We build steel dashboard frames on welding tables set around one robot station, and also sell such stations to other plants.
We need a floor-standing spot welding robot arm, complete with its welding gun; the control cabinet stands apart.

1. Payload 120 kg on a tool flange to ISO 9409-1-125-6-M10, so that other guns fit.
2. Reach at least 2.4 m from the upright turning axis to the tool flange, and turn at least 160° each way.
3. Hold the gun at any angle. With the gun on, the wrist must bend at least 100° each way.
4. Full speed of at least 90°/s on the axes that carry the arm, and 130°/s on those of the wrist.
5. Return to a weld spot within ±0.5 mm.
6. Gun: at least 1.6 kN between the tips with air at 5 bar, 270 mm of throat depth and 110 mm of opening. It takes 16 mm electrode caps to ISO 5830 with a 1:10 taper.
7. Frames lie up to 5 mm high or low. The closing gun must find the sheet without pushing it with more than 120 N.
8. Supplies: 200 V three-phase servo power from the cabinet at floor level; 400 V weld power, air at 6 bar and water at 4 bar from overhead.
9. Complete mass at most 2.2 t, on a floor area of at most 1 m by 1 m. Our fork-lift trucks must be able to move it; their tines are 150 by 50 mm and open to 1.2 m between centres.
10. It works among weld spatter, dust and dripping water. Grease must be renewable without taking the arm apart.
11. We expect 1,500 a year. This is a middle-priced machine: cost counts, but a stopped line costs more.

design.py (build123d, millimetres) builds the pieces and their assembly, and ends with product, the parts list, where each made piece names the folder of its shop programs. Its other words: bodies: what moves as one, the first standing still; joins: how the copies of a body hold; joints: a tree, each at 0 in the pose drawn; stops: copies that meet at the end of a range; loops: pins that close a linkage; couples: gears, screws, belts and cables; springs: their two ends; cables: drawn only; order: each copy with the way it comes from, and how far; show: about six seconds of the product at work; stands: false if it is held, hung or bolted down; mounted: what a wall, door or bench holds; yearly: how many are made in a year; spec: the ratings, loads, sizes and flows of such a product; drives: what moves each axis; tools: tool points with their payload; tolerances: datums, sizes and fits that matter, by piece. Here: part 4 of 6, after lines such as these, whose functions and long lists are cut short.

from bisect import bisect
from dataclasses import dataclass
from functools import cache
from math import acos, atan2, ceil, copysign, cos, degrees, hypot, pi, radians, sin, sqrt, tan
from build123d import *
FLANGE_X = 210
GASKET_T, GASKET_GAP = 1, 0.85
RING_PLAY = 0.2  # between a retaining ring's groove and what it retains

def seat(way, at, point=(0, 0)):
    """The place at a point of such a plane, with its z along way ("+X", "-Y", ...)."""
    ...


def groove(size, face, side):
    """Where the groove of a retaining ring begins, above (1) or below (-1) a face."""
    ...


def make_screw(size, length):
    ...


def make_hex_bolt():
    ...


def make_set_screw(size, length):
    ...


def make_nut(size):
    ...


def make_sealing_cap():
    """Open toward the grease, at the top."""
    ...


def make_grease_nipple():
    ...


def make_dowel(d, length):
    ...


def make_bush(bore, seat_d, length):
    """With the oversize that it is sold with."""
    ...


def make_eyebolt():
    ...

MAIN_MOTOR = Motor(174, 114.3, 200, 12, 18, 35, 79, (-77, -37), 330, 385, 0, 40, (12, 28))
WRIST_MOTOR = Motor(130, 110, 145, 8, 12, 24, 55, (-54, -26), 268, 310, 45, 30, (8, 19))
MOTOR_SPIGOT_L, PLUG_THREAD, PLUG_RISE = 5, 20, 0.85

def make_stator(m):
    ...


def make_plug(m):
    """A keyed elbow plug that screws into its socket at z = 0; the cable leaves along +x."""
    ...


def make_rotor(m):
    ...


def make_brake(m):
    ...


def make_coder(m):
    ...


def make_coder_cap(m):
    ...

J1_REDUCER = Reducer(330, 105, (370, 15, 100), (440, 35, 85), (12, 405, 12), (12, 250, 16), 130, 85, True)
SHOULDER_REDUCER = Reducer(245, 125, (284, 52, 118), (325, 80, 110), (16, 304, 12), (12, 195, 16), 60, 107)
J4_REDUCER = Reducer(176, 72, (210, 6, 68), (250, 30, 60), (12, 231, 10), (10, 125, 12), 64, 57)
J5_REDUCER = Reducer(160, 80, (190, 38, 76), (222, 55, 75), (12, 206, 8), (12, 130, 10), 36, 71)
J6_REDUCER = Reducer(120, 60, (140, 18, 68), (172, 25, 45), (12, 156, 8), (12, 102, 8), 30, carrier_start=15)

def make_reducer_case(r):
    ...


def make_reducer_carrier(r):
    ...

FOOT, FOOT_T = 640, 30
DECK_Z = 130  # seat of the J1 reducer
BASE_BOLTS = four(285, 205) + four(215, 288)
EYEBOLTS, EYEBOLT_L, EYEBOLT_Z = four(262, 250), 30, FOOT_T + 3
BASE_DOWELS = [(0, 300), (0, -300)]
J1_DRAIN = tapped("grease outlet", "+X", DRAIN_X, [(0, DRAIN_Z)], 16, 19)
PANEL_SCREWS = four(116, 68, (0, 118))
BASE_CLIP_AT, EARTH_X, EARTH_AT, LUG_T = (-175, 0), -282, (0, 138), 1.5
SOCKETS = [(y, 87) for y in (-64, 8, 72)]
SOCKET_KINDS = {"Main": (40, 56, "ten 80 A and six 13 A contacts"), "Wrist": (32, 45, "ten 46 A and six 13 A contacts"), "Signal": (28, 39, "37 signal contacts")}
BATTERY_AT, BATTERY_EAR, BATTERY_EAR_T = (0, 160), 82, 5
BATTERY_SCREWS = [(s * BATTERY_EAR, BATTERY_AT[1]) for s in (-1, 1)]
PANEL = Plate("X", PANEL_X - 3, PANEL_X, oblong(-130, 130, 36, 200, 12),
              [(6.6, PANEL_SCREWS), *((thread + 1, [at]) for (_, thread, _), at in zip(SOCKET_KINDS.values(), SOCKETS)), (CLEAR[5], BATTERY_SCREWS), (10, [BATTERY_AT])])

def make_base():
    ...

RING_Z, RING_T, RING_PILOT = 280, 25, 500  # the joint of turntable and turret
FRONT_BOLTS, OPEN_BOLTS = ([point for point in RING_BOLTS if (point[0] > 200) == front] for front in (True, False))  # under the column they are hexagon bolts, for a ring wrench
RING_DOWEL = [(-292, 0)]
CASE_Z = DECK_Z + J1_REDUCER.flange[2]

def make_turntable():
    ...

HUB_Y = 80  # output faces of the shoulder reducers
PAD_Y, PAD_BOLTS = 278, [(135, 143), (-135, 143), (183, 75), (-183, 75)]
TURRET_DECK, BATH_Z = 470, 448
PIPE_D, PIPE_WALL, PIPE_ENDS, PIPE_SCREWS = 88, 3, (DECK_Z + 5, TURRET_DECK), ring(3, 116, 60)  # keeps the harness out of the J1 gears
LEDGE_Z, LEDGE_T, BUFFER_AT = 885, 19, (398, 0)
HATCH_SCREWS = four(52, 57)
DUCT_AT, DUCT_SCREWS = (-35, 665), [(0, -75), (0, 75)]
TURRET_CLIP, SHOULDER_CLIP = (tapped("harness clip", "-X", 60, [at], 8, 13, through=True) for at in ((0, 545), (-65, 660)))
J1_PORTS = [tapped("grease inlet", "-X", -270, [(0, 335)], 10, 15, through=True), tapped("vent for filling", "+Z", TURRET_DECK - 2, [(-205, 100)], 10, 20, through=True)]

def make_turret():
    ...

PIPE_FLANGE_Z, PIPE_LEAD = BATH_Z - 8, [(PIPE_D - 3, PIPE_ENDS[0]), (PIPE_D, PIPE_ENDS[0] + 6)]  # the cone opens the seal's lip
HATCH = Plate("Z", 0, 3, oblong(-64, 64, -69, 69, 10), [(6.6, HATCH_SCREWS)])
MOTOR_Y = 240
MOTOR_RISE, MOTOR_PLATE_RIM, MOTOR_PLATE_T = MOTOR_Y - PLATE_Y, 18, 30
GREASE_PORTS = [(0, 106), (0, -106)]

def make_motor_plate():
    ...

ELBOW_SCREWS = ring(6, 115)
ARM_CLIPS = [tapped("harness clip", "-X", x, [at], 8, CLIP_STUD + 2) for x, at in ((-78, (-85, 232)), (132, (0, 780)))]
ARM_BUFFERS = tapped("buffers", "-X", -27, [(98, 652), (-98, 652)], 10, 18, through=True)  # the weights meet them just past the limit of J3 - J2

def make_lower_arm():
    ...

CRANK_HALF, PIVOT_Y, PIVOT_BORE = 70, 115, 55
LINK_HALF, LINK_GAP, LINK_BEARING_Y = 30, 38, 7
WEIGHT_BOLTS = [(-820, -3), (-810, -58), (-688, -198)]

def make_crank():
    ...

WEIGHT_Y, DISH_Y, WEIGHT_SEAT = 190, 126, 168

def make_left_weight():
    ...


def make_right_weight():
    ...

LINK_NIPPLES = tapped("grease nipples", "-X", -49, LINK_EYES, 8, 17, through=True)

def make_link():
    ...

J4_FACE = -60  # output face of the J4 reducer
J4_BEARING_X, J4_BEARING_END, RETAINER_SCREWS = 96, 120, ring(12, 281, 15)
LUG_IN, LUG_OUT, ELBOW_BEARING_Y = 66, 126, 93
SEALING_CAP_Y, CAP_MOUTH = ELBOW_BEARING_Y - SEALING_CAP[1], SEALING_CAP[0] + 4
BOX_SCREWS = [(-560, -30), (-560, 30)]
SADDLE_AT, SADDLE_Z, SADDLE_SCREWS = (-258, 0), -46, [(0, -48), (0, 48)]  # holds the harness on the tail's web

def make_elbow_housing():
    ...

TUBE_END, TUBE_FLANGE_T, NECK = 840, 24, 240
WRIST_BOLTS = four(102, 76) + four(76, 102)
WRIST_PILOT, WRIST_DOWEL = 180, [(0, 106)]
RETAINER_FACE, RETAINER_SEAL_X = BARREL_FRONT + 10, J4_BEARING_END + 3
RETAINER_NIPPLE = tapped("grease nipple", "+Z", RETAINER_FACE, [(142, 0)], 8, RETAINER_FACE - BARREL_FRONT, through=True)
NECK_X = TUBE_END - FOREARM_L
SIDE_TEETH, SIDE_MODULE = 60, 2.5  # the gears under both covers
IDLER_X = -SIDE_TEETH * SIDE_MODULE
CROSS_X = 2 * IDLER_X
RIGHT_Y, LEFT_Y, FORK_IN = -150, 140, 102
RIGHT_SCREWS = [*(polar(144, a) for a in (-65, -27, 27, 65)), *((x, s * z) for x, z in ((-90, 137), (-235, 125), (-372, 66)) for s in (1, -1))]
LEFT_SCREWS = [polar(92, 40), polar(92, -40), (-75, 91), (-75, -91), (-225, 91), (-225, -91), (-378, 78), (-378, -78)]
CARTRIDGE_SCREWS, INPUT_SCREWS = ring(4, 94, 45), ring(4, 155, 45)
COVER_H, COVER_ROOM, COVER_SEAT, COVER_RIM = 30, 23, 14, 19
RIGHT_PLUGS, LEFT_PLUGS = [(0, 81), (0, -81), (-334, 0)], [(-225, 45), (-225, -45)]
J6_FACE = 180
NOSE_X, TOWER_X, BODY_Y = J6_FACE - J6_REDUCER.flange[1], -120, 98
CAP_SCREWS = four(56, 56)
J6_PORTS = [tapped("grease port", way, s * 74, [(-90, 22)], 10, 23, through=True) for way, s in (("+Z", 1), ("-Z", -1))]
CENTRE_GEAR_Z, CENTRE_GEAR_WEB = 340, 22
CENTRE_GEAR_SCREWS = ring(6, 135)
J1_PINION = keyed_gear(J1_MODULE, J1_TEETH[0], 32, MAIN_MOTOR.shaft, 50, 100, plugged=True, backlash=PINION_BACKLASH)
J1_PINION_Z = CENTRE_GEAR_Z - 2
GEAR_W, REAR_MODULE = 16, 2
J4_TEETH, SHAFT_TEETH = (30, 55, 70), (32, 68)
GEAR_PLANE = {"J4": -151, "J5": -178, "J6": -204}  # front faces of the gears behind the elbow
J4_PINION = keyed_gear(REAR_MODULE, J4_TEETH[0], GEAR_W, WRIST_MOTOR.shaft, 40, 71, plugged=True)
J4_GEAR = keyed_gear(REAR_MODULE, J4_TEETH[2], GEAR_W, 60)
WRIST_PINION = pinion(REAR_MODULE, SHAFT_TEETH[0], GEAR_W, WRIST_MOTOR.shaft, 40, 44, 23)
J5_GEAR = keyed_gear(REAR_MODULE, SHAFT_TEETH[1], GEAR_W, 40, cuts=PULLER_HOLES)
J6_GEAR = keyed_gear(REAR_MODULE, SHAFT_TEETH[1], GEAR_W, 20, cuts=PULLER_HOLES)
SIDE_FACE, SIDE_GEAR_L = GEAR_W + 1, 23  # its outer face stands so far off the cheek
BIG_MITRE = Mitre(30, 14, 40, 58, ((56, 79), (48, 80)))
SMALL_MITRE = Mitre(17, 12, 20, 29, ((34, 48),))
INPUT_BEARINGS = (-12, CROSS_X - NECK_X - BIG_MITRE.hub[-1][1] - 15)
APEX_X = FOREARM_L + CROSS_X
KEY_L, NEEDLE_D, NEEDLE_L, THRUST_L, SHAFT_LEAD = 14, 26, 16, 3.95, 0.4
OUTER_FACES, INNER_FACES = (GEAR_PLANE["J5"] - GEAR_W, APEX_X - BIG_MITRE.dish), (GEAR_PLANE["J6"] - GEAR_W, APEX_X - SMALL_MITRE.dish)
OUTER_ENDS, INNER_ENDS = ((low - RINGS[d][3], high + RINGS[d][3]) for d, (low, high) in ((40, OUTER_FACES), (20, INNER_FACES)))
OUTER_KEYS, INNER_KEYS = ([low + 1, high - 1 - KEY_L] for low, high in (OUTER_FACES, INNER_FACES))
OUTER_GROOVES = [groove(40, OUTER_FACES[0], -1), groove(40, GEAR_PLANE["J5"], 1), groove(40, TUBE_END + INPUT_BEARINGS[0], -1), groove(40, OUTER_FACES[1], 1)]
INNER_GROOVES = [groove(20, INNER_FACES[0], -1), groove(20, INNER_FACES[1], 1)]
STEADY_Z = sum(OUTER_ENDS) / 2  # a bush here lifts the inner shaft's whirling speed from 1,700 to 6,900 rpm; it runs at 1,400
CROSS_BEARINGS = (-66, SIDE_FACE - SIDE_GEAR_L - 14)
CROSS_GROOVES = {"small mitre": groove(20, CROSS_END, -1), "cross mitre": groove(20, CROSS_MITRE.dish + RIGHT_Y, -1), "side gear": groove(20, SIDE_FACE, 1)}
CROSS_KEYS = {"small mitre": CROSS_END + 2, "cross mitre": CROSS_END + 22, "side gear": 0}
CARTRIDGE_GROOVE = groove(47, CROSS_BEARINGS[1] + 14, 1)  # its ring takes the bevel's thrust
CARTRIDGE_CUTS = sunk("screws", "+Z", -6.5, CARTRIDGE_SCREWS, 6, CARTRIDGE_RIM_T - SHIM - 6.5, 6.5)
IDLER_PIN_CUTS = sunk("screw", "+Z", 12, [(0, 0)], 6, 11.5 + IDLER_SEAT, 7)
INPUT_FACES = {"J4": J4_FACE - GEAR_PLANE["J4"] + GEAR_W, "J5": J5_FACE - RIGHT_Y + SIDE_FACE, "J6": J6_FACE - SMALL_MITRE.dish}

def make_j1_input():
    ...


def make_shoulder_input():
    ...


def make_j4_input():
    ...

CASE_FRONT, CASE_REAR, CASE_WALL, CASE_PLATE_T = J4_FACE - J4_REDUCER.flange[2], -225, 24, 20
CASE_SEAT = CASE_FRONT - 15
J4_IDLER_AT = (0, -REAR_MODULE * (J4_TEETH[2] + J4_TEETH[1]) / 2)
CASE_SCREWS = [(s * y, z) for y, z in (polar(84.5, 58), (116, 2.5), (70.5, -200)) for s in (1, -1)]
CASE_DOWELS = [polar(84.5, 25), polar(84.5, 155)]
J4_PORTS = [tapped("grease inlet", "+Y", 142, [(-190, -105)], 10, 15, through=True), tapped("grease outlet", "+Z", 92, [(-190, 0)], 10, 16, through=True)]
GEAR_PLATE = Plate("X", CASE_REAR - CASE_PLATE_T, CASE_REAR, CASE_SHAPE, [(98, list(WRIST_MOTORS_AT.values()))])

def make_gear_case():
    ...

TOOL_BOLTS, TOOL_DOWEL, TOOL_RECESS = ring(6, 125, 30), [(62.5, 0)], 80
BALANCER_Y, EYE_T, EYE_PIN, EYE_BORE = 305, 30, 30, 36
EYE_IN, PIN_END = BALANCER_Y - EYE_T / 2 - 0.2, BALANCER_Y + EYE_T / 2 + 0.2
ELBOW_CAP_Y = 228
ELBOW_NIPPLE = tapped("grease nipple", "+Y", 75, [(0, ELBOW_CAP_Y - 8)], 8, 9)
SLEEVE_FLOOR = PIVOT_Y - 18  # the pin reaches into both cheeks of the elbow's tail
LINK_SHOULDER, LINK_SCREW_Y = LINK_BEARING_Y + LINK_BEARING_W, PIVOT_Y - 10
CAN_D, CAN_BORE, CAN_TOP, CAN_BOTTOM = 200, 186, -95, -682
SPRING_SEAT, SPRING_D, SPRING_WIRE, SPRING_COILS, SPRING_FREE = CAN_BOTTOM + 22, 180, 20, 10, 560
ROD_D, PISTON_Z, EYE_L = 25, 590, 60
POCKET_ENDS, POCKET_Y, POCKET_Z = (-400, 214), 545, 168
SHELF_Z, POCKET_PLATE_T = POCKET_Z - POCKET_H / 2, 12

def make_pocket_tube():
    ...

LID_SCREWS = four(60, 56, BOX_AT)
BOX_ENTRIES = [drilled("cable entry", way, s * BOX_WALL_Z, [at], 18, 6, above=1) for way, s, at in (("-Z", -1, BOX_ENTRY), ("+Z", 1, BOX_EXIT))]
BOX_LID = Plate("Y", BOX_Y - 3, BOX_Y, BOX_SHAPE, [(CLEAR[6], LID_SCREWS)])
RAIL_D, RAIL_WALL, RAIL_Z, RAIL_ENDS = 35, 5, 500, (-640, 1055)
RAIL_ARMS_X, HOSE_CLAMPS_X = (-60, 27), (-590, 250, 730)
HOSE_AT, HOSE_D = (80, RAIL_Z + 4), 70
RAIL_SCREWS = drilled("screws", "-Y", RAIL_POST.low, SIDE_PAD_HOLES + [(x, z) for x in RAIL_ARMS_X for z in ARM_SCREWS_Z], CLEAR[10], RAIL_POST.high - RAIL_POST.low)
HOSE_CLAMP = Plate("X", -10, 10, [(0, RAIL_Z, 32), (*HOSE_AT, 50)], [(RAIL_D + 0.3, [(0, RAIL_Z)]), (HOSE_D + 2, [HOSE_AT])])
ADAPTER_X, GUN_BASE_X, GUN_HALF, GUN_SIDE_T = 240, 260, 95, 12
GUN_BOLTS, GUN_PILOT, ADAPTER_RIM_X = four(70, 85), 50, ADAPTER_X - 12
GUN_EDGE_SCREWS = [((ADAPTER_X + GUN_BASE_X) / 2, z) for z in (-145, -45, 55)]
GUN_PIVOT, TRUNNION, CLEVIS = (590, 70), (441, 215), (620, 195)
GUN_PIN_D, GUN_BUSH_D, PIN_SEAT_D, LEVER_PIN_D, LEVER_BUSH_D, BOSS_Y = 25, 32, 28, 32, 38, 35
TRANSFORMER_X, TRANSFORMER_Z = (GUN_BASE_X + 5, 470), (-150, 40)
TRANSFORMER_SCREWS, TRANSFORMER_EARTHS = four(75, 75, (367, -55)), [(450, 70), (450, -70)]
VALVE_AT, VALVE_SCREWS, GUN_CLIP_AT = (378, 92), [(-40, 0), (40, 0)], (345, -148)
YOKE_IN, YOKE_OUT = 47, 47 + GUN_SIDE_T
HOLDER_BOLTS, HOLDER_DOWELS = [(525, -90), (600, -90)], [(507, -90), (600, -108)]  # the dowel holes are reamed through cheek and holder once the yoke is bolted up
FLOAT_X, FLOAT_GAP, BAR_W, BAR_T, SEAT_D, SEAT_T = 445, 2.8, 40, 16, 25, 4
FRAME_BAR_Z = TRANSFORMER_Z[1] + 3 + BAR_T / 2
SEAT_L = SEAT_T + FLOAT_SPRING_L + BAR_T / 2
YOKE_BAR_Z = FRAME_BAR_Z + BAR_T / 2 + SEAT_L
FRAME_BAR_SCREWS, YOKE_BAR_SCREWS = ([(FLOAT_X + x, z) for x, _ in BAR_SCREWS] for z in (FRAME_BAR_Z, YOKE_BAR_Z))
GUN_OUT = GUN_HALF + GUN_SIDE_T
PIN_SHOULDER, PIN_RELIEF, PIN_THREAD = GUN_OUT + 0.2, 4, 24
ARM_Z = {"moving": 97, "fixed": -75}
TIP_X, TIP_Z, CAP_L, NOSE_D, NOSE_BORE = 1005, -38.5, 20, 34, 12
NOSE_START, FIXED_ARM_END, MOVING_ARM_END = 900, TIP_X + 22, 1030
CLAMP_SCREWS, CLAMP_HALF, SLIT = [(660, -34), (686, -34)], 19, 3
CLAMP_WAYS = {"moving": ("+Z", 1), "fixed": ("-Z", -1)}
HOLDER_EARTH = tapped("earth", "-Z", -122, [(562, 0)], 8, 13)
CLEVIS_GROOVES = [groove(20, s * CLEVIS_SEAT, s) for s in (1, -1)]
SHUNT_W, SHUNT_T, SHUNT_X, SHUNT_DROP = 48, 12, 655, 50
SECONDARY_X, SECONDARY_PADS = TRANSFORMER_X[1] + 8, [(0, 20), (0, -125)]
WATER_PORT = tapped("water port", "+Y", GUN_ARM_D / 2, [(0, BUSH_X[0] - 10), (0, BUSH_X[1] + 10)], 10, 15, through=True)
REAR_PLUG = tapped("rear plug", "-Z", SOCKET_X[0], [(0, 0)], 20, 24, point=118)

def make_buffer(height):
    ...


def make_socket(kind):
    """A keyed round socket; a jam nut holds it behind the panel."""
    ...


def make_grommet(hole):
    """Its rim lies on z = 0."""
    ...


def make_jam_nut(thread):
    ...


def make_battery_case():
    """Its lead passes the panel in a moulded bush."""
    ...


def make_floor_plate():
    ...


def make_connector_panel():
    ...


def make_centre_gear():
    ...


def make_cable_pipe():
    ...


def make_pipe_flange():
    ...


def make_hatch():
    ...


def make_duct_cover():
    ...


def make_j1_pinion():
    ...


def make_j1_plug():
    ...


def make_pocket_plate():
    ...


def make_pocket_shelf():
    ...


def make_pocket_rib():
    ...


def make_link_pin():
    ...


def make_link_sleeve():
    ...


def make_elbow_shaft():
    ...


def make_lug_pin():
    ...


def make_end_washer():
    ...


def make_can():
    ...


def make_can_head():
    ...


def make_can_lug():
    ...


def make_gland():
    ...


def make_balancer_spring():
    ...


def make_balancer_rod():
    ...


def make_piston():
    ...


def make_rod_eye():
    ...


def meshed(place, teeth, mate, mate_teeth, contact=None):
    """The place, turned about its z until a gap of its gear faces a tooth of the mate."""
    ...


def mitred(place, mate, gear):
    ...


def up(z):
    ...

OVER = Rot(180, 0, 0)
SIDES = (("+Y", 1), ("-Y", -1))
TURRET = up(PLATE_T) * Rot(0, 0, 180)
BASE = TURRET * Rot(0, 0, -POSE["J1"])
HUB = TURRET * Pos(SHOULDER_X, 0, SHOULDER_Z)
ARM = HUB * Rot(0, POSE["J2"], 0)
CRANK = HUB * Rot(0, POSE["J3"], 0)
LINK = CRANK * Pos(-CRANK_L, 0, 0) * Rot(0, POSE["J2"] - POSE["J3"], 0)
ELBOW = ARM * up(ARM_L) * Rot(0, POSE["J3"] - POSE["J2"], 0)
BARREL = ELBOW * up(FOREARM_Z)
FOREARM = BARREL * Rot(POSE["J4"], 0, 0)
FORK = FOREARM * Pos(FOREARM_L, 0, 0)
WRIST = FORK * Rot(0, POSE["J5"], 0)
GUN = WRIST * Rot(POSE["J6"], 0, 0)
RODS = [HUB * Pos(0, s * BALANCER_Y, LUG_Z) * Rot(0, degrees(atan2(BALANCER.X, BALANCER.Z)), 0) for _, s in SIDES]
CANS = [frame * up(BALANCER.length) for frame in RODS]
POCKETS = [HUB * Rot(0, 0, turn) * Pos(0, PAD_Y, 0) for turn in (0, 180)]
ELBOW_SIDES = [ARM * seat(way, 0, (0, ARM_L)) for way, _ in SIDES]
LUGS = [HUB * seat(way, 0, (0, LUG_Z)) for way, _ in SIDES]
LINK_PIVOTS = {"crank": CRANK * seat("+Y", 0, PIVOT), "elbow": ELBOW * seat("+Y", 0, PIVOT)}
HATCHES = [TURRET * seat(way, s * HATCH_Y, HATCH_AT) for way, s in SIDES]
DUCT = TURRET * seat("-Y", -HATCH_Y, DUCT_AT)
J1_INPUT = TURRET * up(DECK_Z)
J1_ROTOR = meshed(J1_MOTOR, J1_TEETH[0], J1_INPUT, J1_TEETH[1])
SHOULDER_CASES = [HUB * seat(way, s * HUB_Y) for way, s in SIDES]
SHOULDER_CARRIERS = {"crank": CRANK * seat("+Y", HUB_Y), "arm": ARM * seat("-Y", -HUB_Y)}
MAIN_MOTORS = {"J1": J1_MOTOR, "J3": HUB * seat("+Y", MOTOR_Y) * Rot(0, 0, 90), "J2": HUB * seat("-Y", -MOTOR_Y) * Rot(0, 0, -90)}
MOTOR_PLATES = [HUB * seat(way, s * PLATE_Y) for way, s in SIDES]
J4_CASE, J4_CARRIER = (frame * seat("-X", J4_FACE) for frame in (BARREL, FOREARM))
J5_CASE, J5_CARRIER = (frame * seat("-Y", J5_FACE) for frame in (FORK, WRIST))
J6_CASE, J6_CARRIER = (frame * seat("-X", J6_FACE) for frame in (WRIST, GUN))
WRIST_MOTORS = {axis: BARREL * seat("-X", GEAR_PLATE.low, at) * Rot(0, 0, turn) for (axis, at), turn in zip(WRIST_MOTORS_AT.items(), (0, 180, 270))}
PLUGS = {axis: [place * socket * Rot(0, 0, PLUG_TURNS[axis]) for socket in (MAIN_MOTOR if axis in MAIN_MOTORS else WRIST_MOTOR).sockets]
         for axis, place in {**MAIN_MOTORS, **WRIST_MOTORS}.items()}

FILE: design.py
CARTRIDGES = {"J5 cross": FORK * seat("-Y", RIGHT_Y, (CROSS_X, 0)), "J6 cross": FORK * seat("+Y", LEFT_Y, (CROSS_X, 0)), "J6 bend": FORK * seat("+Y", LEFT_Y)}
IDLER_PINS = {"J4 idler": BARREL * seat("-X", GEAR_PLANE["J4"] + 1, J4_IDLER_AT), "J5 idler": FORK * seat("-Y", RIGHT_Y, (IDLER_X, 0)),
              "J6 idler": FORK * seat("+Y", LEFT_Y, (IDLER_X, 0))}
NECK_FACE = FORK * seat("+X", NECK_X)
RIGHT_LID, LEFT_LID, REAR_LID = FORK * Pos(0, -GASKET_GAP, 0), FORK * Pos(0, GASKET_GAP, 0), WRIST * Pos(-GASKET_GAP, 0, 0)
SADDLE = ELBOW * seat("+Z", SADDLE_Z, SADDLE_AT)

# Each shaft is turned so that its teeth mesh; the two long shafts stand alike, so that the J5 pinion slides through the J6 gear
J6_MITRE = J6_CASE * up(J6_FACE)
SPUN = {"J4 idler": meshed(IDLER_PINS["J4 idler"], J4_TEETH[1], J4_CASE, J4_TEETH[2]),
        "J6 bend": mitred(FORK * seat("-Y", 0), J6_MITRE, SMALL_MITRE) * OVER * up(LEFT_Y)}
SPUN["J6 idler"] = meshed(IDLER_PINS["J6 idler"], SIDE_TEETH, SPUN["J6 bend"], SIDE_TEETH)
SPUN["J4 rotor"] = meshed(WRIST_MOTORS["J4"], J4_TEETH[0], SPUN["J4 idler"], J4_TEETH[1])
SPUN["J6 cross"] = meshed(CARTRIDGES["J6 cross"], SIDE_TEETH, SPUN["J6 idler"], SIDE_TEETH)
APEXES = {body: SPUN[body] * up(-LEFT_Y) * OVER for body in ("J6 cross", "J6 bend")}
for name in ("J5", "J6"):
    SPUN[f"{name} shaft"] = mitred(FORK * seat("+X", CROSS_X), APEXES["J6 cross"], SMALL_MITRE) * up(-APEX_X)
    SPUN[f"{name} rotor"] = meshed(WRIST_MOTORS[name], SHAFT_TEETH[0], SPUN[f"{name} shaft"], SHAFT_TEETH[1])
APEXES["J5 cross"] = mitred(CARTRIDGES["J5 cross"] * up(RIGHT_Y) * OVER, SPUN["J5 shaft"] * up(APEX_X), BIG_MITRE)
SPUN["J5 cross"] = APEXES["J5 cross"] * OVER * up(-RIGHT_Y)
SPUN["J5 idler"] = meshed(IDLER_PINS["J5 idler"], SIDE_TEETH, SPUN["J5 cross"], SIDE_TEETH)
SPUN["J5 input"] = meshed(J5_CASE, SIDE_TEETH, SPUN["J5 idler"], SIDE_TEETH)
PINIONS = {"J1 rotor": (J1_PINION, J1_ROTOR * up(J1_PINION_Z - TURRET_DECK)), "J4 rotor": (J4_PINION, SPUN["J4 rotor"] * up(GEAR_PLATE.low - GEAR_PLANE["J4"])),
           "J5 rotor": (WRIST_PINION, SPUN["J5 rotor"] * up(GEAR_PLATE.low - GEAR_PLANE["J5"])),
           "J6 rotor": (WRIST_PINION, SPUN["J6 rotor"] * up(GEAR_PLATE.low - GEAR_PLANE["J6"] + GEAR_W) * OVER)}

TOOL = GUN * seat("+X", 0)
CYLINDER = GUN * Pos(TRUNNION[0], 0, TRUNNION[1]) * Rot(0, degrees(atan2(CLEVIS[0] - TRUNNION[0], CLEVIS[1] - TRUNNION[1])), 0)
ARM_BODIES = (("jaw", "moving"), ("yoke", "fixed"))
EQUALISER = [GUN * seat(way, YOKE_BAR_Z, (FLOAT_X, 0)) for way in ("-Z", "+Z")]
SUPPLY = ELBOW * seat("-X", HOSE_CLAMPS_X[0] + HOSE_CLAMP.low, HOSE_AT)
GUN_ARMS = {body: GUN * up(ARM_Z[arm]) * Rot(0, 90, 0) for body, arm in ARM_BODIES}
VALVES = [GUN * seat(way, s * GUN_OUT, VALVE_AT) for way, s in SIDES]
CLEVIS_AT = GUN * seat("+Y", 0, CLEVIS)
SHUNT_ENDS = [*(("gun", GUN * seat("+X", SECONDARY_X, pad) * Rot(0, 0, 90)) for pad in SECONDARY_PADS),
              *((body, GUN * seat("-Z", ARM_Z[arm] - SHUNT_DROP, (SHUNT_X, 0))) for body, arm in ARM_BODIES)]


def on(body, *places):
    return [(body, place) for place in places]


def holes(body, frame, way, at, points):
    return [(body, frame * seat(way, at, point)) for point in points]


def mouths(body, frame, features, lift=0):
    return [(body, frame * place) for feature in features for place in feature.seats(lift)]


def paired(body, y, points):
    """On the gun's left side, then on its right."""
    return [copy for way, s in SIDES for copy in holes(body, GUN, way, s * y, points)]


def spun(*bodies, then=Location()):
    return [(body, SPUN[body] * then) for body in bodies]


# Bearings: the body of the inner ring, the body of the outer ring, the place
BEARING_PLACES = {
    "6832": [("arm", "crank", ARM * seat("+Y", 6))],
    "32012": [("arm", "elbow", side * up(ELBOW_BEARING_Y)) for side in ELBOW_SIDES],
    "32910": [(body, "link", pivot * turn * up(LINK_BEARING_Y)) for body, pivot in LINK_PIVOTS.items() for turn in (Location(), OVER)],
    "NCF1840": [("forearm", "elbow", BARREL * seat("+X", J4_BEARING_X))],
    "6008": [("J5 shaft", "forearm", place) for place in (FOREARM * seat("+X", J4_FACE + 1), *(NECK_FACE * up(z) for z in INPUT_BEARINGS))],
    "6015": [("forearm", "wrist", FORK * seat("+Y", BODY_Y - 20))],
    "6204": [*((body, "forearm", place * up(z)) for body, place in CARTRIDGES.items() for z in CROSS_BEARINGS),
             *(("elbow" if body == "J4 idler" else "forearm", body, place * up(2)) for body, place in IDLER_PINS.items())],
}

# Flange sealant closes the reducers' output faces, the J5 reducer's flange, the input cartridge and the gear plate.
# O-rings: the pilot's diameter, and the body and the spigot's end for each copy
O_RINGS = {
    "J1 O-ring": (J1_REDUCER.case[0], on("turret", J1_INPUT * up(J1_REDUCER.case[2]))),
    "Turret O-ring": (RING_PILOT, on("turret", TURRET * up(RING_Z + 6))),
    "Shoulder O-ring": (SHOULDER_REDUCER.case[0], on("turret", *(case * up(SHOULDER_REDUCER.case[2]) for case in SHOULDER_CASES))),
    "Main motor O-ring": (MAIN_MOTOR.spigot, on("turret", *(motor * OVER * up(MOTOR_SPIGOT_L) for motor in MAIN_MOTORS.values()))),
    "J4 O-ring": (J4_REDUCER.case[0], on("elbow", J4_CASE * up(J4_REDUCER.case[2]))),
    "Wrist motor O-ring": (WRIST_MOTOR.spigot, on("elbow", *(motor * OVER * up(MOTOR_SPIGOT_L) for motor in WRIST_MOTORS.values()))),
    "Wrist O-ring": (WRIST_PILOT, on("forearm", NECK_FACE * up(INPUT_BEARINGS[0]) * OVER)),
    "J6 O-ring": (J6_REDUCER.case[0], on("wrist", J6_CASE * up(J6_REDUCER.case[2]))),
}
CAN_BODIES, ROD_BODIES = list(zip(("left can", "right can"), CANS)), list(zip(("left rod", "right rod"), RODS))
IDLER_HOMES = list(zip(("elbow", "forearm", "forearm"), IDLER_PINS.values()))
BASE_EARTH = holes("base", BASE, "-X", EARTH_X, [EARTH_AT])
GUN_EARTHS = [(body, place * Rot(0, 0, turn)) for (body, place), turn in zip(holes("gun", GUN, "-Z", TRANSFORMER_Z[0], TRANSFORMER_EARTHS) + mouths("yoke", GUN, [HOLDER_EARTH]), (0, 180, -90))]

# For each piece, the body and the place of each copy
PLACES = {
    "Floor plate": on("base", BASE),
    "Base": on("base", BASE),
    "Base bolt": holes("base", BASE, "+Z", FOOT_T - 1, BASE_BOLTS),
    "Eyebolt": holes("base", BASE, "+Z", EYEBOLT_Z, EYEBOLTS),
    "Base dowel": holes("base", BASE, "+Z", -24, BASE_DOWELS),
    "Drain plug": mouths("base", BASE, [J1_DRAIN]),
    "Connector panel": on("base", BASE),
    **{f"{kind} {part}": holes("base", BASE, way, x, [at]) for kind, at in zip(SOCKET_KINDS, SOCKETS) for part, way, x in (("socket", "-X", PANEL.low), ("socket nut", "+X", PANEL.high))},
    "Battery case": holes("base", BASE, "-X", PANEL.low, [BATTERY_AT]),
    "Battery screw": holes("base", BASE, "-X", PANEL.low - BATTERY_EAR_T, BATTERY_SCREWS),
    "Battery nut": holes("base", BASE, "+X", PANEL.high, BATTERY_SCREWS),
    "Earth lug": BASE_EARTH,
    "Gun earth lug": GUN_EARTHS,
    "Earth screw": [(body, place * up(LUG_T)) for body, place in BASE_EARTH + GUN_EARTHS],
    "Large clip": on("base", BASE * seat("-Z", DECK_Z - 30, BASE_CLIP_AT) * Rot(0, 0, 90)) + mouths("turret", TURRET, [TURRET_CLIP]),
    "Small clip": mouths("arm", ARM, ARM_CLIPS) + mouths("turret", TURRET, [SHOULDER_CLIP]),
    "Arm buffer": mouths("arm", ARM, [ARM_BUFFERS]),
    "Saddle": on("elbow", SADDLE),
    "Saddle screw": holes("elbow", SADDLE, "+Z", 2, SADDLE_SCREWS),
    "Panel screw": holes("base", BASE, "-X", PANEL.low, PANEL_SCREWS),
    "J1 reducer carrier": on("base", BASE * up(DECK_Z)),
    "J1 reducer case": on("turret", J1_INPUT),
    "J1 reducer input": on("J1 input", J1_INPUT),
    "J1 carrier bolt": holes("base", BASE, "+Z", DECK_Z + J1_REDUCER.head_seat, J1_REDUCER.carrier_holes()),
    "Turntable": on("turret", TURRET),
    "Turntable bolt": holes("turret", TURRET, "+Z", CASE_Z + 30, J1_REDUCER.case_holes()),
    "Centre gear": on("J1 input", TURRET * up(CENTRE_GEAR_Z)),
    "Centre gear screw": holes("J1 input", TURRET, "+Z", CENTRE_GEAR_Z + CENTRE_GEAR_WEB, CENTRE_GEAR_SCREWS),
    "Turret": on("turret", TURRET),
    "Ring bolt": holes("turret", TURRET, "+Z", RING_Z + RING_T, OPEN_BOLTS),
    "Front ring bolt": holes("turret", TURRET, "+Z", RING_Z + RING_T, FRONT_BOLTS),
    "Ring dowel": holes("turret", TURRET, "+Z", RING_Z - 15, RING_DOWEL),
    "Cable pipe": on("turret", TURRET),
    "Pipe seal": on("J1 input", TURRET * up(CENTRE_GEAR_Z + CENTRE_GEAR_WEB) * OVER),
    "Pipe grommet": on("turret", *(TURRET * seat(way, z) for way, z in zip(("-Z", "+Z"), PIPE_ENDS))),
    "Pipe flange": on("turret", TURRET),
    "Pipe screw": holes("turret", TURRET, "-Z", PIPE_FLANGE_Z, PIPE_SCREWS),
    "Hatch": on("turret", *HATCHES),
    "Duct cover": on("turret", DUCT),
    "Hatch screw": [*(copy for hatch in HATCHES for copy in holes("turret", hatch, "+Z", HATCH.high, HATCH_SCREWS)), *holes("turret", DUCT, "+Z", HATCH.high, DUCT_SCREWS)],
    "Buffer": holes("turret", TURRET, "+Z", LEDGE_Z, [BUFFER_AT]),
    **{f"Main motor {part}": on("turret", *MAIN_MOTORS.values()) for part in ("stator", "brake", "coder", "cap")},
    "Main motor plug": on("turret", *(plug for axis in MAIN_MOTORS for plug in PLUGS[axis])),
    "Main motor rotor": [("J1 rotor", J1_ROTOR), ("J3 rotor", MAIN_MOTORS["J3"]), ("J2 rotor", MAIN_MOTORS["J2"])],
    "Main motor bolt": [copy for motor in MAIN_MOTORS.values() for copy in holes("turret", motor, "+Z", MAIN_MOTOR.flange, MAIN_MOTOR.holes())],
    **{name: [(body, PINIONS[body][1]) for body in bodies] for name, bodies in (("J1 pinion", ["J1 rotor"]), ("J4 pinion", ["J4 rotor"]), ("Wrist pinion", ["J5 rotor", "J6 rotor"]))},
    "Pinion screw": [(body, place * seat("+Y", gear.bore / 2 + 8, gear.cuts[0].points[0])) for body, (gear, place) in PINIONS.items() if gear.cuts],
    **{f"{axis} {part}": on(f"{axis} rotor", PINIONS[f"{axis} rotor"][1] * then)
       for axis, motor in (("J1", MAIN_MOTOR), ("J4", WRIST_MOTOR)) for part, then in (("plug", up(0)), ("draw bolt", up(motor.centre[0] + 1) * OVER))},
    "Shoulder reducer case": on("turret", *SHOULDER_CASES),
    "Shoulder reducer carrier": list(SHOULDER_CARRIERS.items()),
    "Shoulder reducer input": [(f"{axis} rotor", MAIN_MOTORS[axis] * up(HUB_Y - MOTOR_Y)) for axis in ("J3", "J2")],
    "Shoulder carrier bolt": [copy for body, carrier in SHOULDER_CARRIERS.items() for copy in holes(body, carrier, "+Z", SHOULDER_REDUCER.head_seat, SHOULDER_REDUCER.carrier_holes())],
    "Motor plate": on("turret", *MOTOR_PLATES),
    "Shoulder ring bolt": [copy for place in MOTOR_PLATES for copy in holes("turret", place, "+Z", MOTOR_PLATE_RIM, SHOULDER_REDUCER.case_holes())],
    "Grease plug": [*(copy for place in MOTOR_PLATES for copy in holes("turret", place, "+Z", MOTOR_RISE + 1, GREASE_PORTS)),
                    *holes("forearm", RIGHT_LID, "-Y", RIGHT_Y - COVER_H - 1, RIGHT_PLUGS), *holes("forearm", LEFT_LID, "+Y", LEFT_Y + COVER_H + 1, LEFT_PLUGS),
                    *mouths("turret", TURRET, J1_PORTS), *mouths("elbow", BARREL, J4_PORTS), *mouths("wrist", WRIST, J6_PORTS)],
    "Pocket tube": on("turret", *(HUB * Pos(0, s * POCKET_Y, POCKET_Z) for _, s in SIDES)),
    "Pocket plate": on("turret", *POCKETS),
    "Pocket shelf": on("turret", *POCKETS),
    "Pocket rib": on("turret", *(pocket * Pos(x, 0, 0) for pocket in POCKETS for x in (-105, 105))),
    "Pocket bolt": [copy for pocket in POCKETS for copy in holes("turret", pocket, "+Y", POCKET_PLATE_T, PAD_BOLTS)],
    "Lower arm": on("arm", ARM),
    "Crank": on("crank", CRANK),
    "Left weight": on("crank", CRANK),
    "Right weight": on("crank", CRANK),
    "Weight bolt": [copy for way, s in SIDES for copy in holes("crank", CRANK, way, s * WEIGHT_SEAT, WEIGHT_BOLTS)],
    "Link": on("link", LINK),
    "Link pin": list(LINK_PIVOTS.items()),
    "Link sleeve": [(body, pivot * OVER) for body, pivot in LINK_PIVOTS.items()],
    "Link screw": [(body, pivot * OVER * up(LINK_SCREW_Y)) for body, pivot in LINK_PIVOTS.items()],
    "Pin shim": [(body, pivot * up(-SLEEVE_FLOOR)) for body, pivot in LINK_PIVOTS.items()],
    "Cap shim": [(body, pivot * OVER * up(PIVOT_Y)) for body, pivot in LINK_PIVOTS.items()],
    "Elbow shim": on("arm", *ELBOW_SIDES),
    "Elbow shaft": on("arm", *ELBOW_SIDES),
    "Grease nipple": [copy for side in ELBOW_SIDES for copy in mouths("arm", side, [ELBOW_NIPPLE])] + mouths("link", LINK, [LINK_NIPPLES])
                     + mouths("elbow", BARREL * seat("+X", 0), [RETAINER_NIPPLE]),
    "Sealing cap": on("elbow", *(ELBOW * seat(way, s * SEALING_CAP_Y) for way, s in SIDES)),
    "Elbow screw": [copy for side in ELBOW_SIDES for copy in holes("arm", side, "+Z", ELBOW_CAP_Y - 10, ELBOW_SCREWS)],
    "Lug pin": on("turret", *LUGS),
    "End washer": on("arm", *ELBOW_SIDES) + on("turret", *LUGS),
    "End screw": on("arm", *(side * up(PIN_END + 4) for side in ELBOW_SIDES)),
    "Lug screw": on("turret", *(lug * up(PIN_END + 4) for lug in LUGS)),
    **{name: CAN_BODIES for name in ("Can", "Can head", "Can lug", "Gland")},
    "Rod bush": [(body, can * up(CAN_BOTTOM)) for body, can in CAN_BODIES],
    "Balancer spring": [(body, can * up(SPRING_SEAT)) for body, can in CAN_BODIES],
    **{name: ROD_BODIES for name in ("Balancer rod", "Piston", "Rod eye")},
    "Piston nut": [(body, frame * up(PISTON_Z + 18)) for body, frame in ROD_BODIES],
    "Eye bush": [(body, frame * seat("+Y", -EYE_T / 2)) for body, frame in CAN_BODIES + ROD_BODIES],
    "Elbow housing": on("elbow", ELBOW),
    "J4 reducer case": on("elbow", J4_CASE),
    "J4 reducer carrier": on("forearm", J4_CARRIER),
    "J4 reducer input": on("J4 input", J4_CASE),
    "J4 carrier bolt": holes("forearm", J4_CARRIER, "+Z", J4_REDUCER.head_seat, J4_REDUCER.carrier_holes()),
    "Gear case": on("elbow", BARREL),
    "Gear case bolt": holes("elbow", BARREL, "-X", CASE_SEAT, J4_REDUCER.case_holes()),
    "Gear plate": on("elbow", BARREL),
    "Gear plate dowel": holes("elbow", BARREL, "-X", CASE_REAR + 9, CASE_DOWELS),
    "Gear plate screw": holes("elbow", BARREL, "-X", GEAR_PLATE.low, CASE_SCREWS),
    **{f"Wrist motor {part}": on("elbow", *WRIST_MOTORS.values()) for part in ("stator", "brake", "coder", "cap")},
    "Wrist motor plug": on("elbow", *(plug for axis in WRIST_MOTORS for plug in PLUGS[axis])),
    "Wrist motor rotor": spun("J4 rotor", "J5 rotor", "J6 rotor"),
    "Wrist motor bearing": [(body, motor * up(30.1)) for body, motor in zip(("J4 rotor", "J5 cage", "J6 cage"), WRIST_MOTORS.values())],
    "Wrist motor bolt": [copy for motor in WRIST_MOTORS.values() for copy in holes("elbow", motor, "+Z", WRIST_MOTOR.flange, WRIST_MOTOR.holes())],
    "J4 idler": spun("J4 idler"),
    "J4 gear": on("J4 input", J4_CASE * up(J4_FACE - GEAR_PLANE["J4"])),
    "J5 gear": spun("J5 shaft", then=up(OUTER_FACES[0])),
    "J6 gear": spun("J6 shaft", then=up(INNER_FACES[0])),
    "Idler pin": IDLER_HOMES,
    "Idler shim": IDLER_HOMES,
    "Idler screw": [(body, place * up(IDLER_PIN_CUTS[0].at)) for body, place in IDLER_HOMES],
    "Outer shaft": spun("J5 shaft"),
    "Inner shaft": spun("J6 shaft"),
    "Steady bush": spun("J5 shaft", then=up(STEADY_Z)),
    "Small ring": [*on("J6 shaft", *(SPUN["J6 shaft"] * up(z) for z in INNER_GROOVES)),
                   *((body, SPUN[body] * up(CROSS_GROOVES[gear])) for body in CARTRIDGES for gear in ("cross mitre" if body == "J5 cross" else "small mitre", "side gear")),
                   *((f"{axis} input", case * up(groove(20, INPUT_FACES[axis], 1))) for axis, case in (("J5", J5_CASE), ("J6", J6_CASE))),
                   *on("jaw", *(CLEVIS_AT * up(z) for z in CLEVIS_GROOVES))],
    "Large ring": on("J5 shaft", *(SPUN["J5 shaft"] * up(z) for z in OUTER_GROOVES)),
    "J4 ring": on("J4 input", J4_CASE * up(groove(J4_GEAR.bore, INPUT_FACES["J4"], 1))),
    "Bore ring": on("forearm", *(place * up(CARTRIDGE_GROOVE) for place in CARTRIDGES.values())),
    "Wrist shim": on("forearm", FORK * seat("+Y", BODY_Y + RING_PLAY)),
    "Needle bearing": on("J5 shaft", *(SPUN["J5 shaft"] * up(z) for z in (OUTER_ENDS[0], OUTER_ENDS[1] - NEEDLE_L))),
    "Thrust bearing": on("J6 shaft", *(SPUN["J6 shaft"] * up(z) for z in (GEAR_PLANE["J6"], APEX_X - SMALL_MITRE.hub[-1][1] - THRUST_L))),
    "Small key": [*on("J6 shaft", *(SPUN["J6 shaft"] * up(z) for z in INNER_KEYS)),
                  *((body, SPUN[body] * up(CROSS_KEYS[gear])) for body in CARTRIDGES for gear in ("cross mitre" if body == "J5 cross" else "small mitre", "side gear")),
                  *on("J5 shaft", *(SPUN["J5 shaft"] * Pos((J5_GEAR.bore - J6_GEAR.bore) / 2, 0, z) for z in OUTER_KEYS))],
    "Forearm": on("forearm", FOREARM),
    "Bearing retainer": holes("elbow", BARREL, "+X", 0, [(0, 0)]),
    "Retainer screw": holes("elbow", BARREL, "+X", RETAINER_FACE, RETAINER_SCREWS),
    "Forearm seal": holes("elbow", BARREL, "+X", RETAINER_SEAL_X, [(0, 0)]),
    "Wrist dowel": holes("forearm", FOREARM, "+X", TUBE_END - 12, WRIST_DOWEL),
    "Wrist bolt": holes("forearm", FOREARM, "-X", TUBE_END - TUBE_FLANGE_T, WRIST_BOLTS),
    "Wrist fork": on("forearm", FORK),
    "Input cartridge": on("forearm", NECK_FACE),
    "Input screw": holes("forearm", NECK_FACE, "-Z", INPUT_BEARINGS[0], INPUT_SCREWS),
    "Big mitre": spun("J5 shaft", then=up(APEX_X)),
    "Cross mitre": on("J5 cross", APEXES["J5 cross"]),
    "Small mitre": [*spun("J6 shaft", then=up(APEX_X)), ("J6 cross", APEXES["J6 cross"]), ("J6 bend", APEXES["J6 bend"]), ("J6 input", J6_MITRE)],
    "Mitre spacer": spun("J6 cross", "J6 bend"),
    "Cross shaft": spun(*CARTRIDGES),
    "Cartridge": on("forearm", *CARTRIDGES.values()),
    "Mesh shim": on("forearm", *CARTRIDGES.values()),
    "Cartridge screw": [copy for place in CARTRIDGES.values() for copy in holes("forearm", place, "+Z", CARTRIDGE_CUTS[0].at, CARTRIDGE_SCREWS)],
    "Side gear": [*spun(*CARTRIDGES, then=up(SIDE_FACE) * OVER), *spun("J5 input", then=up(INPUT_FACES["J5"]) * OVER)],
    "Side idler": spun("J5 idler", "J6 idler"),
    "J5 reducer case": on("forearm", J5_CASE),
    "J5 reducer carrier": on("wrist", J5_CARRIER),
    "J5 reducer input": spun("J5 input"),
    "J5 case bolt": holes("forearm", J5_CASE, "+Z", J5_REDUCER.flange[2], J5_REDUCER.case_holes()),
    "J5 carrier bolt": holes("wrist", J5_CARRIER, "+Z", J5_REDUCER.head_seat, J5_REDUCER.carrier_holes()),
    "Right gasket": on("forearm", FORK),
    "Left gasket": on("forearm", FORK),
    "Right cover": on("forearm", RIGHT_LID),
    "Left cover": on("forearm", LEFT_LID),
    "Right cover screw": holes("forearm", RIGHT_LID, "-Y", RIGHT_Y - COVER_SEAT, RIGHT_SCREWS),
    "Left cover screw": holes("forearm", LEFT_LID, "+Y", LEFT_Y + COVER_SEAT, LEFT_SCREWS),
    "Wrist body": on("wrist", WRIST),
    "Cap gasket": on("wrist", WRIST),
    "Wrist cap": on("wrist", REAR_LID),
    "Wrist cap screw": holes("wrist", REAR_LID, "-X", TOWER_X - COVER_SEAT, CAP_SCREWS),
    "J6 reducer case": on("wrist", J6_CASE),
    "J6 reducer carrier": on("gun", J6_CARRIER),
    "J6 reducer input": on("J6 input", J6_CASE),
    "J6 reducer bearing": on("J6 input cage", J6_CASE * up(104.1)),
    "J6 case bolt": holes("wrist", WRIST, "+X", NOSE_X, J6_REDUCER.case_holes()),
    "Tool flange": on("gun", TOOL),
    "Flange screw": holes("gun", TOOL, "+Z", FLANGE_X - 12, J6_REDUCER.carrier_holes()),
    **{f"Bearing {number} {name}": [(bodies[k], place) for *bodies, place in places] for number, places in BEARING_PLACES.items() for k, name in enumerate(("inner", "outer"))},
    **{name: places for name, (_, places) in O_RINGS.items()},
    "Link seal": [("link", place * up(LINK_HALF - LINK_BEARING_Y) * OVER) for *_, place in BEARING_PLACES["32910"]],
    "Elbow seal": [("elbow", place * up(LUG_OUT - ELBOW_BEARING_Y) * OVER) for *_, place in BEARING_PLACES["32012"]],
    "Connector box": on("elbow", ELBOW),
    "Terminal strip": holes("elbow", ELBOW, "-Y", -PIVOT_Y - 6, [(BOX_SCREWS[0][0], 0)]),
    "Box screw": holes("elbow", ELBOW, "-Y", -PIVOT_Y - 10, BOX_SCREWS),
    "Box grommet": mouths("elbow", ELBOW, BOX_ENTRIES),
    "Box lid": on("elbow", ELBOW),
    "Lid screw": holes("elbow", ELBOW, "-Y", BOX_LID.low, LID_SCREWS),
    "Rail post": on("elbow", ELBOW),
    "Rail arm": on("elbow", *(ELBOW * Pos(x, 0, 0) for x in RAIL_ARMS_X)),
    "Rail": on("elbow", ELBOW * seat("+X", RAIL_ENDS[0], (0, RAIL_Z))),
    "Hose clamp": on("elbow", *(ELBOW * Pos(x, 0, 0) for x in HOSE_CLAMPS_X)),
    "Rail set screw": holes("elbow", ELBOW, "+Z", RAIL_Z + RAIL_D / 2 + 16, [(x, 0) for x in RAIL_ARMS_X + HOSE_CLAMPS_X]),
    "Rail screw": mouths("elbow", ELBOW, [RAIL_SCREWS]),
    "Supply coupling": on("elbow", SUPPLY),
    "Coupling nut": on("elbow", SUPPLY * up(HOSE_CLAMP.low - HOSE_CLAMP.high) * OVER),
    "Rail plug": on("elbow", *(ELBOW * seat(way, x, (0, RAIL_Z)) for way, x in zip(("-X", "+X"), RAIL_ENDS))),
    "Gun adapter": on("gun", TOOL),
    "Tool dowel": [copy for x in (FLANGE_X - 11, ADAPTER_X - 13) for copy in holes("gun", TOOL, "+Z", x, TOOL_DOWEL)],
    "Tool bolt": holes("gun", TOOL, "+Z", FLANGE_X + 16, TOOL_BOLTS),
    "Gun base": on("gun", GUN),
    "Gun bolt": holes("gun", GUN, "-X", ADAPTER_RIM_X, GUN_BOLTS),
    "Gun side": on("gun", GUN * Pos(0, GUN_HALF, 0), GUN * Pos(0, -GUN_OUT, 0)),
    "Gun screw": paired("gun", GUN_OUT, GUN_EDGE_SCREWS + TRANSFORMER_SCREWS),

    "Gun clip": on("gun", GUN * seat("+Y", GUN_OUT, GUN_CLIP_AT) * Rot(0, 0, 90)),
    "Transformer": on("gun", GUN),
    "Gun pin": holes("yoke", GUN, "-Y", 0, [GUN_PIVOT]),
    "Gun washer": paired("yoke", PIN_SHOULDER, [GUN_PIVOT]),
    "Gun nut": paired("yoke", PIN_SHOULDER + 3, [GUN_PIVOT]),
    "Gun spacer": paired("yoke", 0, [GUN_PIVOT]),
    "Gun bush": paired("gun", GUN_HALF, [GUN_PIVOT]) + paired("yoke", YOKE_IN, [TRUNNION]),
    "Yoke cheek": on("yoke", GUN * Pos(0, YOKE_IN, 0), GUN * Pos(0, -YOKE_OUT, 0)),
    "Holder dowel": paired("yoke", YOKE_IN - 13, HOLDER_DOWELS),
    "Holder bolt": holes("yoke", GUN, "+Y", YOKE_OUT, HOLDER_BOLTS),
    "Holder nut": holes("yoke", GUN, "-Y", -YOKE_OUT, HOLDER_BOLTS),
    "Frame bar": on("gun", GUN * Pos(FLOAT_X, 0, FRAME_BAR_Z)),
    "Yoke bar": on("yoke", EQUALISER[1]),
    "Bar screw": paired("gun", GUN_OUT, FRAME_BAR_SCREWS) + paired("yoke", YOKE_OUT, YOKE_BAR_SCREWS),
    "Spring guide": on("gun", *EQUALISER),
    "Equaliser spring": on("gun", *(place * up(BAR_T / 2) for place in EQUALISER)),
    "Spring bolt": on("gun", EQUALISER[1] * up(SEAT_L)),
    "Gun lever": on("jaw", GUN),
    "Lever bush": holes("jaw", GUN, "+Y", -BOSS_Y, [GUN_PIVOT]),
    "Clevis pin": on("jaw", CLEVIS_AT),
    "Clevis bush": on("cylinder rod", CLEVIS_AT, CLEVIS_AT * OVER),
    "Shunt end": SHUNT_ENDS,
    "Shunt screw": [(body, place * up(SHUNT_T)) for body, place in SHUNT_ENDS],
    "Gun holder": on("yoke", GUN),
    "Moving arm": on("jaw", GUN_ARMS["jaw"]),
    "Fixed arm": on("yoke", GUN_ARMS["yoke"]),
    "Clamp screw": [copy for (body, arm), (way, s) in zip(ARM_BODIES, CLAMP_WAYS.values()) for copy in holes(body, GUN, way, ARM_Z[arm] + s * CLAMP_HALF, CLAMP_SCREWS)],
    "Arm plug": on("jaw", GUN_ARMS["jaw"] * up(MOVING_ARM_END)),
    "Rear plug": [copy for body, arm in GUN_ARMS.items() for copy in mouths(body, arm, [REAR_PLUG])],
    "Water bush": list(GUN_ARMS.items()),
    "Moving water tube": on("jaw", GUN_ARMS["jaw"]),
    "Fixed water tube": on("yoke", GUN_ARMS["yoke"]),
    "Water nipple": [(body, arm * port) for body, arm in GUN_ARMS.items() for port in WATER_PORT.seats()],
    "Moving shank": holes("jaw", GUN, "-Z", ARM_Z["moving"], [(TIP_X, 0)]),
    "Nose plug": on("yoke", GUN_ARMS["yoke"] * up(FIXED_ARM_END)),
    "Electrode cap": holes("jaw", GUN, "+Z", TIP_Z, [(TIP_X, 0)]) + holes("yoke", GUN, "-Z", TIP_Z, [(TIP_X, 0)]),
    "Air cylinder": on("cylinder", CYLINDER),
    "Air cylinder rod": on("cylinder rod", CYLINDER),
    "Water manifold": on("gun", VALVES[0]),
    "Air valve": on("gun", VALVES[1]),
    "Valve screw": [copy for valve in VALVES for copy in holes("gun", valve, "+Z", 40, VALVE_SCREWS)],
}

# ISO 4762 cap screws, class 12.9: thread, length. These, the set screws, the plugs and the balancers' threads go in with a sealing thread locker.
SCREWS = {
    "Base bolt": (20, 55), "Battery screw": (5, 16), "Panel screw": (6, 12), "J1 carrier bolt": (16, 110), "Turntable bolt": (12, 50), "Centre gear screw": (8, 35),
    "Ring bolt": (16, 50), "Hatch screw": (6, 12), "Main motor bolt": (12, 35), "Shoulder carrier bolt": (16, 130), "Shoulder ring bolt": (12, 70), "Pocket bolt": (16, 35),
    "Weight bolt": (16, 120), "Link screw": (16, 35), "Elbow screw": (10, 25), "End screw": (10, 20), "Lug screw": (10, 90), "J4 carrier bolt": (12, 80),
    "Gear case bolt": (10, 60), "Gear plate screw": (6, 30), "Wrist motor bolt": (8, 22), "Input screw": (6, 25), "Cartridge screw": (6, 16),
    "J5 case bolt": (8, 35), "J5 carrier bolt": (10, 90), "Right cover screw": (6, 25), "Left cover screw": (6, 25), "Wrist cap screw": (6, 25), "J6 case bolt": (8, 35),
    "Flange screw": (8, 35), "Box screw": (6, 20), "Lid screw": (6, 12), "Rail screw": (10, 30), "Tool bolt": (10, 30), "Gun bolt": (10, 30), "Gun screw": (10, 25),
    "Valve screw": (6, 50), "Pipe screw": (6, 16), "Saddle screw": (6, 12), "Idler screw": (6, 30), "Shunt screw": (10, 25), "J1 draw bolt": (12, 65), "J4 draw bolt": (8, 45),
    "Retainer screw": (8, 25), "Holder bolt": (16, 140), "Bar screw": (8, 25), "Spring bolt": (10, 100), "Clamp screw": (10, 40),
}
# With a captive washer: thread, length, the washer's diameter and thickness. The earth screws go in dry, onto bare metal.
WASHER_SCREWS = {"Wrist bolt": (12, 50, 24, 2.5), "Earth screw": (8, 12, 15, 0.8)}


def placed(name, piece):
    return [place * piece for _, place in PLACES[name]]


if __name__ == "__main__":
    assembly = Compound(children=[
        *placed("Floor plate", make_floor_plate()),  # Floor plate
        *placed("Base", make_base()),  # Base
        *placed("Base bolt", make_screw(*SCREWS["Base bolt"])),  # Base bolt
        *placed("Eyebolt", make_eyebolt()),  # Eyebolt
        *placed("Connector panel", make_connector_panel()),  # Connector panel
        *placed("Base dowel", make_dowel(16, 40)),  # Base dowel
        *placed("Drain plug", make_set_screw(16, 16)),  # Drain plug
        *placed("Main socket", make_socket("Main")),  # Main socket
        *placed("Wrist socket", make_socket("Wrist")),  # Wrist socket
        *placed("Signal socket", make_socket("Signal")),  # Signal socket
        *placed("Main socket nut", make_jam_nut(SOCKET_KINDS["Main"][1])),  # Main socket nut
        *placed("Wrist socket nut", make_jam_nut(SOCKET_KINDS["Wrist"][1])),  # Wrist socket nut
        *placed("Signal socket nut", make_jam_nut(SOCKET_KINDS["Signal"][1])),  # Signal socket nut
        *placed("Battery case", make_battery_case()),  # Battery case
        *placed("Battery screw", make_screw(*SCREWS["Battery screw"])),  # Battery screw
        *placed("Panel screw", make_screw(*SCREWS["Panel screw"])),  # Panel screw
        *placed("J1 reducer carrier", make_reducer_carrier(J1_REDUCER)),  # J1 reducer carrier
        *placed("J1 reducer case", make_reducer_case(J1_REDUCER)),  # J1 reducer case
        *placed("J1 reducer input", make_j1_input()),  # J1 reducer input
        *placed("J1 carrier bolt", make_screw(*SCREWS["J1 carrier bolt"])),  # J1 carrier bolt
        *placed("Turntable", make_turntable()),  # Turntable
        *placed("Turntable bolt", make_screw(*SCREWS["Turntable bolt"])),  # Turntable bolt
        *placed("Centre gear", make_centre_gear()),  # Centre gear
        *placed("Centre gear screw", make_screw(*SCREWS["Centre gear screw"])),  # Centre gear screw
        *placed("Turret", make_turret()),  # Turret
        *placed("Ring bolt", make_screw(*SCREWS["Ring bolt"])),  # Ring bolt
        *placed("Front ring bolt", make_hex_bolt()),  # Front ring bolt
        *placed("Ring dowel", make_dowel(12, 30)),  # Ring dowel
        *placed("Cable pipe", make_cable_pipe()),  # Cable pipe
        *placed("Pipe grommet", make_grommet(PIPE_D - 2 * PIPE_WALL)),  # Pipe grommet
        *placed("Pipe flange", make_pipe_flange()),  # Pipe flange
        *placed("Pipe screw", make_screw(*SCREWS["Pipe screw"])),  # Pipe screw
        *placed("Hatch", make_hatch()),  # Hatch
        *placed("Duct cover", make_duct_cover()),  # Duct cover
        *placed("Hatch screw", make_screw(*SCREWS["Hatch screw"])),  # Hatch screw
        *placed("Buffer", make_buffer(30)),  # Buffer
        *placed("Arm buffer", make_buffer(15)),  # Arm buffer
        *placed("Main motor stator", make_stator(MAIN_MOTOR)),  # Main motor stator
        *placed("Main motor brake", make_brake(MAIN_MOTOR)),  # Main motor brake
        *placed("Main motor coder", make_coder(MAIN_MOTOR)),  # Main motor coder
        *placed("Main motor cap", make_coder_cap(MAIN_MOTOR)),  # Main motor cap
        *placed("Main motor plug", make_plug(MAIN_MOTOR)),  # Main motor plug
        *placed("Main motor rotor", make_rotor(MAIN_MOTOR)),  # Main motor rotor
        *placed("Main motor bolt", make_screw(*SCREWS["Main motor bolt"])),  # Main motor bolt
        *placed("J1 pinion", make_j1_pinion()),  # J1 pinion
        *placed("J1 plug", make_j1_plug()),  # J1 plug
        *placed("J1 draw bolt", make_screw(*SCREWS["J1 draw bolt"])),  # J1 draw bolt
        *placed("Shoulder reducer case", make_reducer_case(SHOULDER_REDUCER)),  # Shoulder reducer case
        *placed("Shoulder reducer carrier", make_reducer_carrier(SHOULDER_REDUCER)),  # Shoulder reducer carrier
        *placed("Shoulder reducer input", make_shoulder_input()),  # Shoulder reducer input
        *placed("Shoulder carrier bolt", make_screw(*SCREWS["Shoulder carrier bolt"])),  # Shoulder carrier bolt
        *placed("Motor plate", make_motor_plate()),  # Motor plate
        *placed("Shoulder ring bolt", make_screw(*SCREWS["Shoulder ring bolt"])),  # Shoulder ring bolt
        *placed("Grease plug", make_set_screw(10, 8)),  # Grease plug
        *placed("Pocket tube", make_pocket_tube()),  # Pocket tube
        *placed("Pocket plate", make_pocket_plate()),  # Pocket plate
        *placed("Pocket shelf", make_pocket_shelf()),  # Pocket shelf
        *placed("Pocket rib", make_pocket_rib()),  # Pocket rib
        *placed("Pocket bolt", make_screw(*SCREWS["Pocket bolt"])),  # Pocket bolt
        *placed("Lower arm", make_lower_arm()),  # Lower arm
        *placed("Crank", make_crank()),  # Crank
        *placed("Left weight", make_left_weight()),  # Left weight
        *placed("Right weight", make_right_weight()),  # Right weight
        *placed("Weight bolt", make_screw(*SCREWS["Weight bolt"])),  # Weight bolt
        *placed("Link", make_link()),  # Link
        *placed("Link pin", make_link_pin()),  # Link pin
        *placed("Link sleeve", make_link_sleeve()),  # Link sleeve
        *placed("Link screw", make_screw(*SCREWS["Link screw"])),  # Link screw
        *placed("Elbow shaft", make_elbow_shaft()),  # Elbow shaft
        *placed("Grease nipple", make_grease_nipple()),  # Grease nipple
        *placed("Sealing cap", make_sealing_cap()),  # Sealing cap
        *placed("Elbow screw", make_screw(*SCREWS["Elbow screw"])),  # Elbow screw
        *placed("Lug pin", make_lug_pin()),  # Lug pin
        *placed("End washer", make_end_washer()),  # End washer
        *placed("End screw", make_screw(*SCREWS["End screw"])),  # End screw
        *placed("Lug screw", make_screw(*SCREWS["Lug screw"])),  # Lug screw
        *placed("Can", make_can()),  # Can
        *placed("Can head", make_can_head()),  # Can head
        *placed("Can lug", make_can_lug()),  # Can lug
        *placed("Gland", make_gland()),  # Gland
        *placed("Rod bush", make_bush(ROD_D, 32, 30)),  # Rod bush
        *placed("Balancer spring", make_balancer_spring()),  # Balancer spring
        *placed("Balancer rod", make_balancer_rod()),  # Balancer rod
        *placed("Piston", make_piston()),  # Piston
        *placed("Rod eye", make_rod_eye()),  # Rod eye
        *placed("Piston nut", make_nut(20)),  # Piston nut
        *placed("Eye bush", make_bush(EYE_PIN, EYE_BORE, EYE_T)),  # Eye bush
        *placed("Elbow housing", make_elbow_housing()),  # Elbow housing
        *placed("J4 reducer case", make_reducer_case(J4_REDUCER)),  # J4 reducer case
        *placed("J4 reducer carrier", make_reducer_carrier(J4_REDUCER)),  # J4 reducer carrier
        *placed("J4 reducer input", make_j4_input()),  # J4 reducer input
        *placed("J4 carrier bolt", make_screw(*SCREWS["J4 carrier bolt"])),  # J4 carrier bolt
        *placed("Gear case", make_gear_case()),  # Gear case
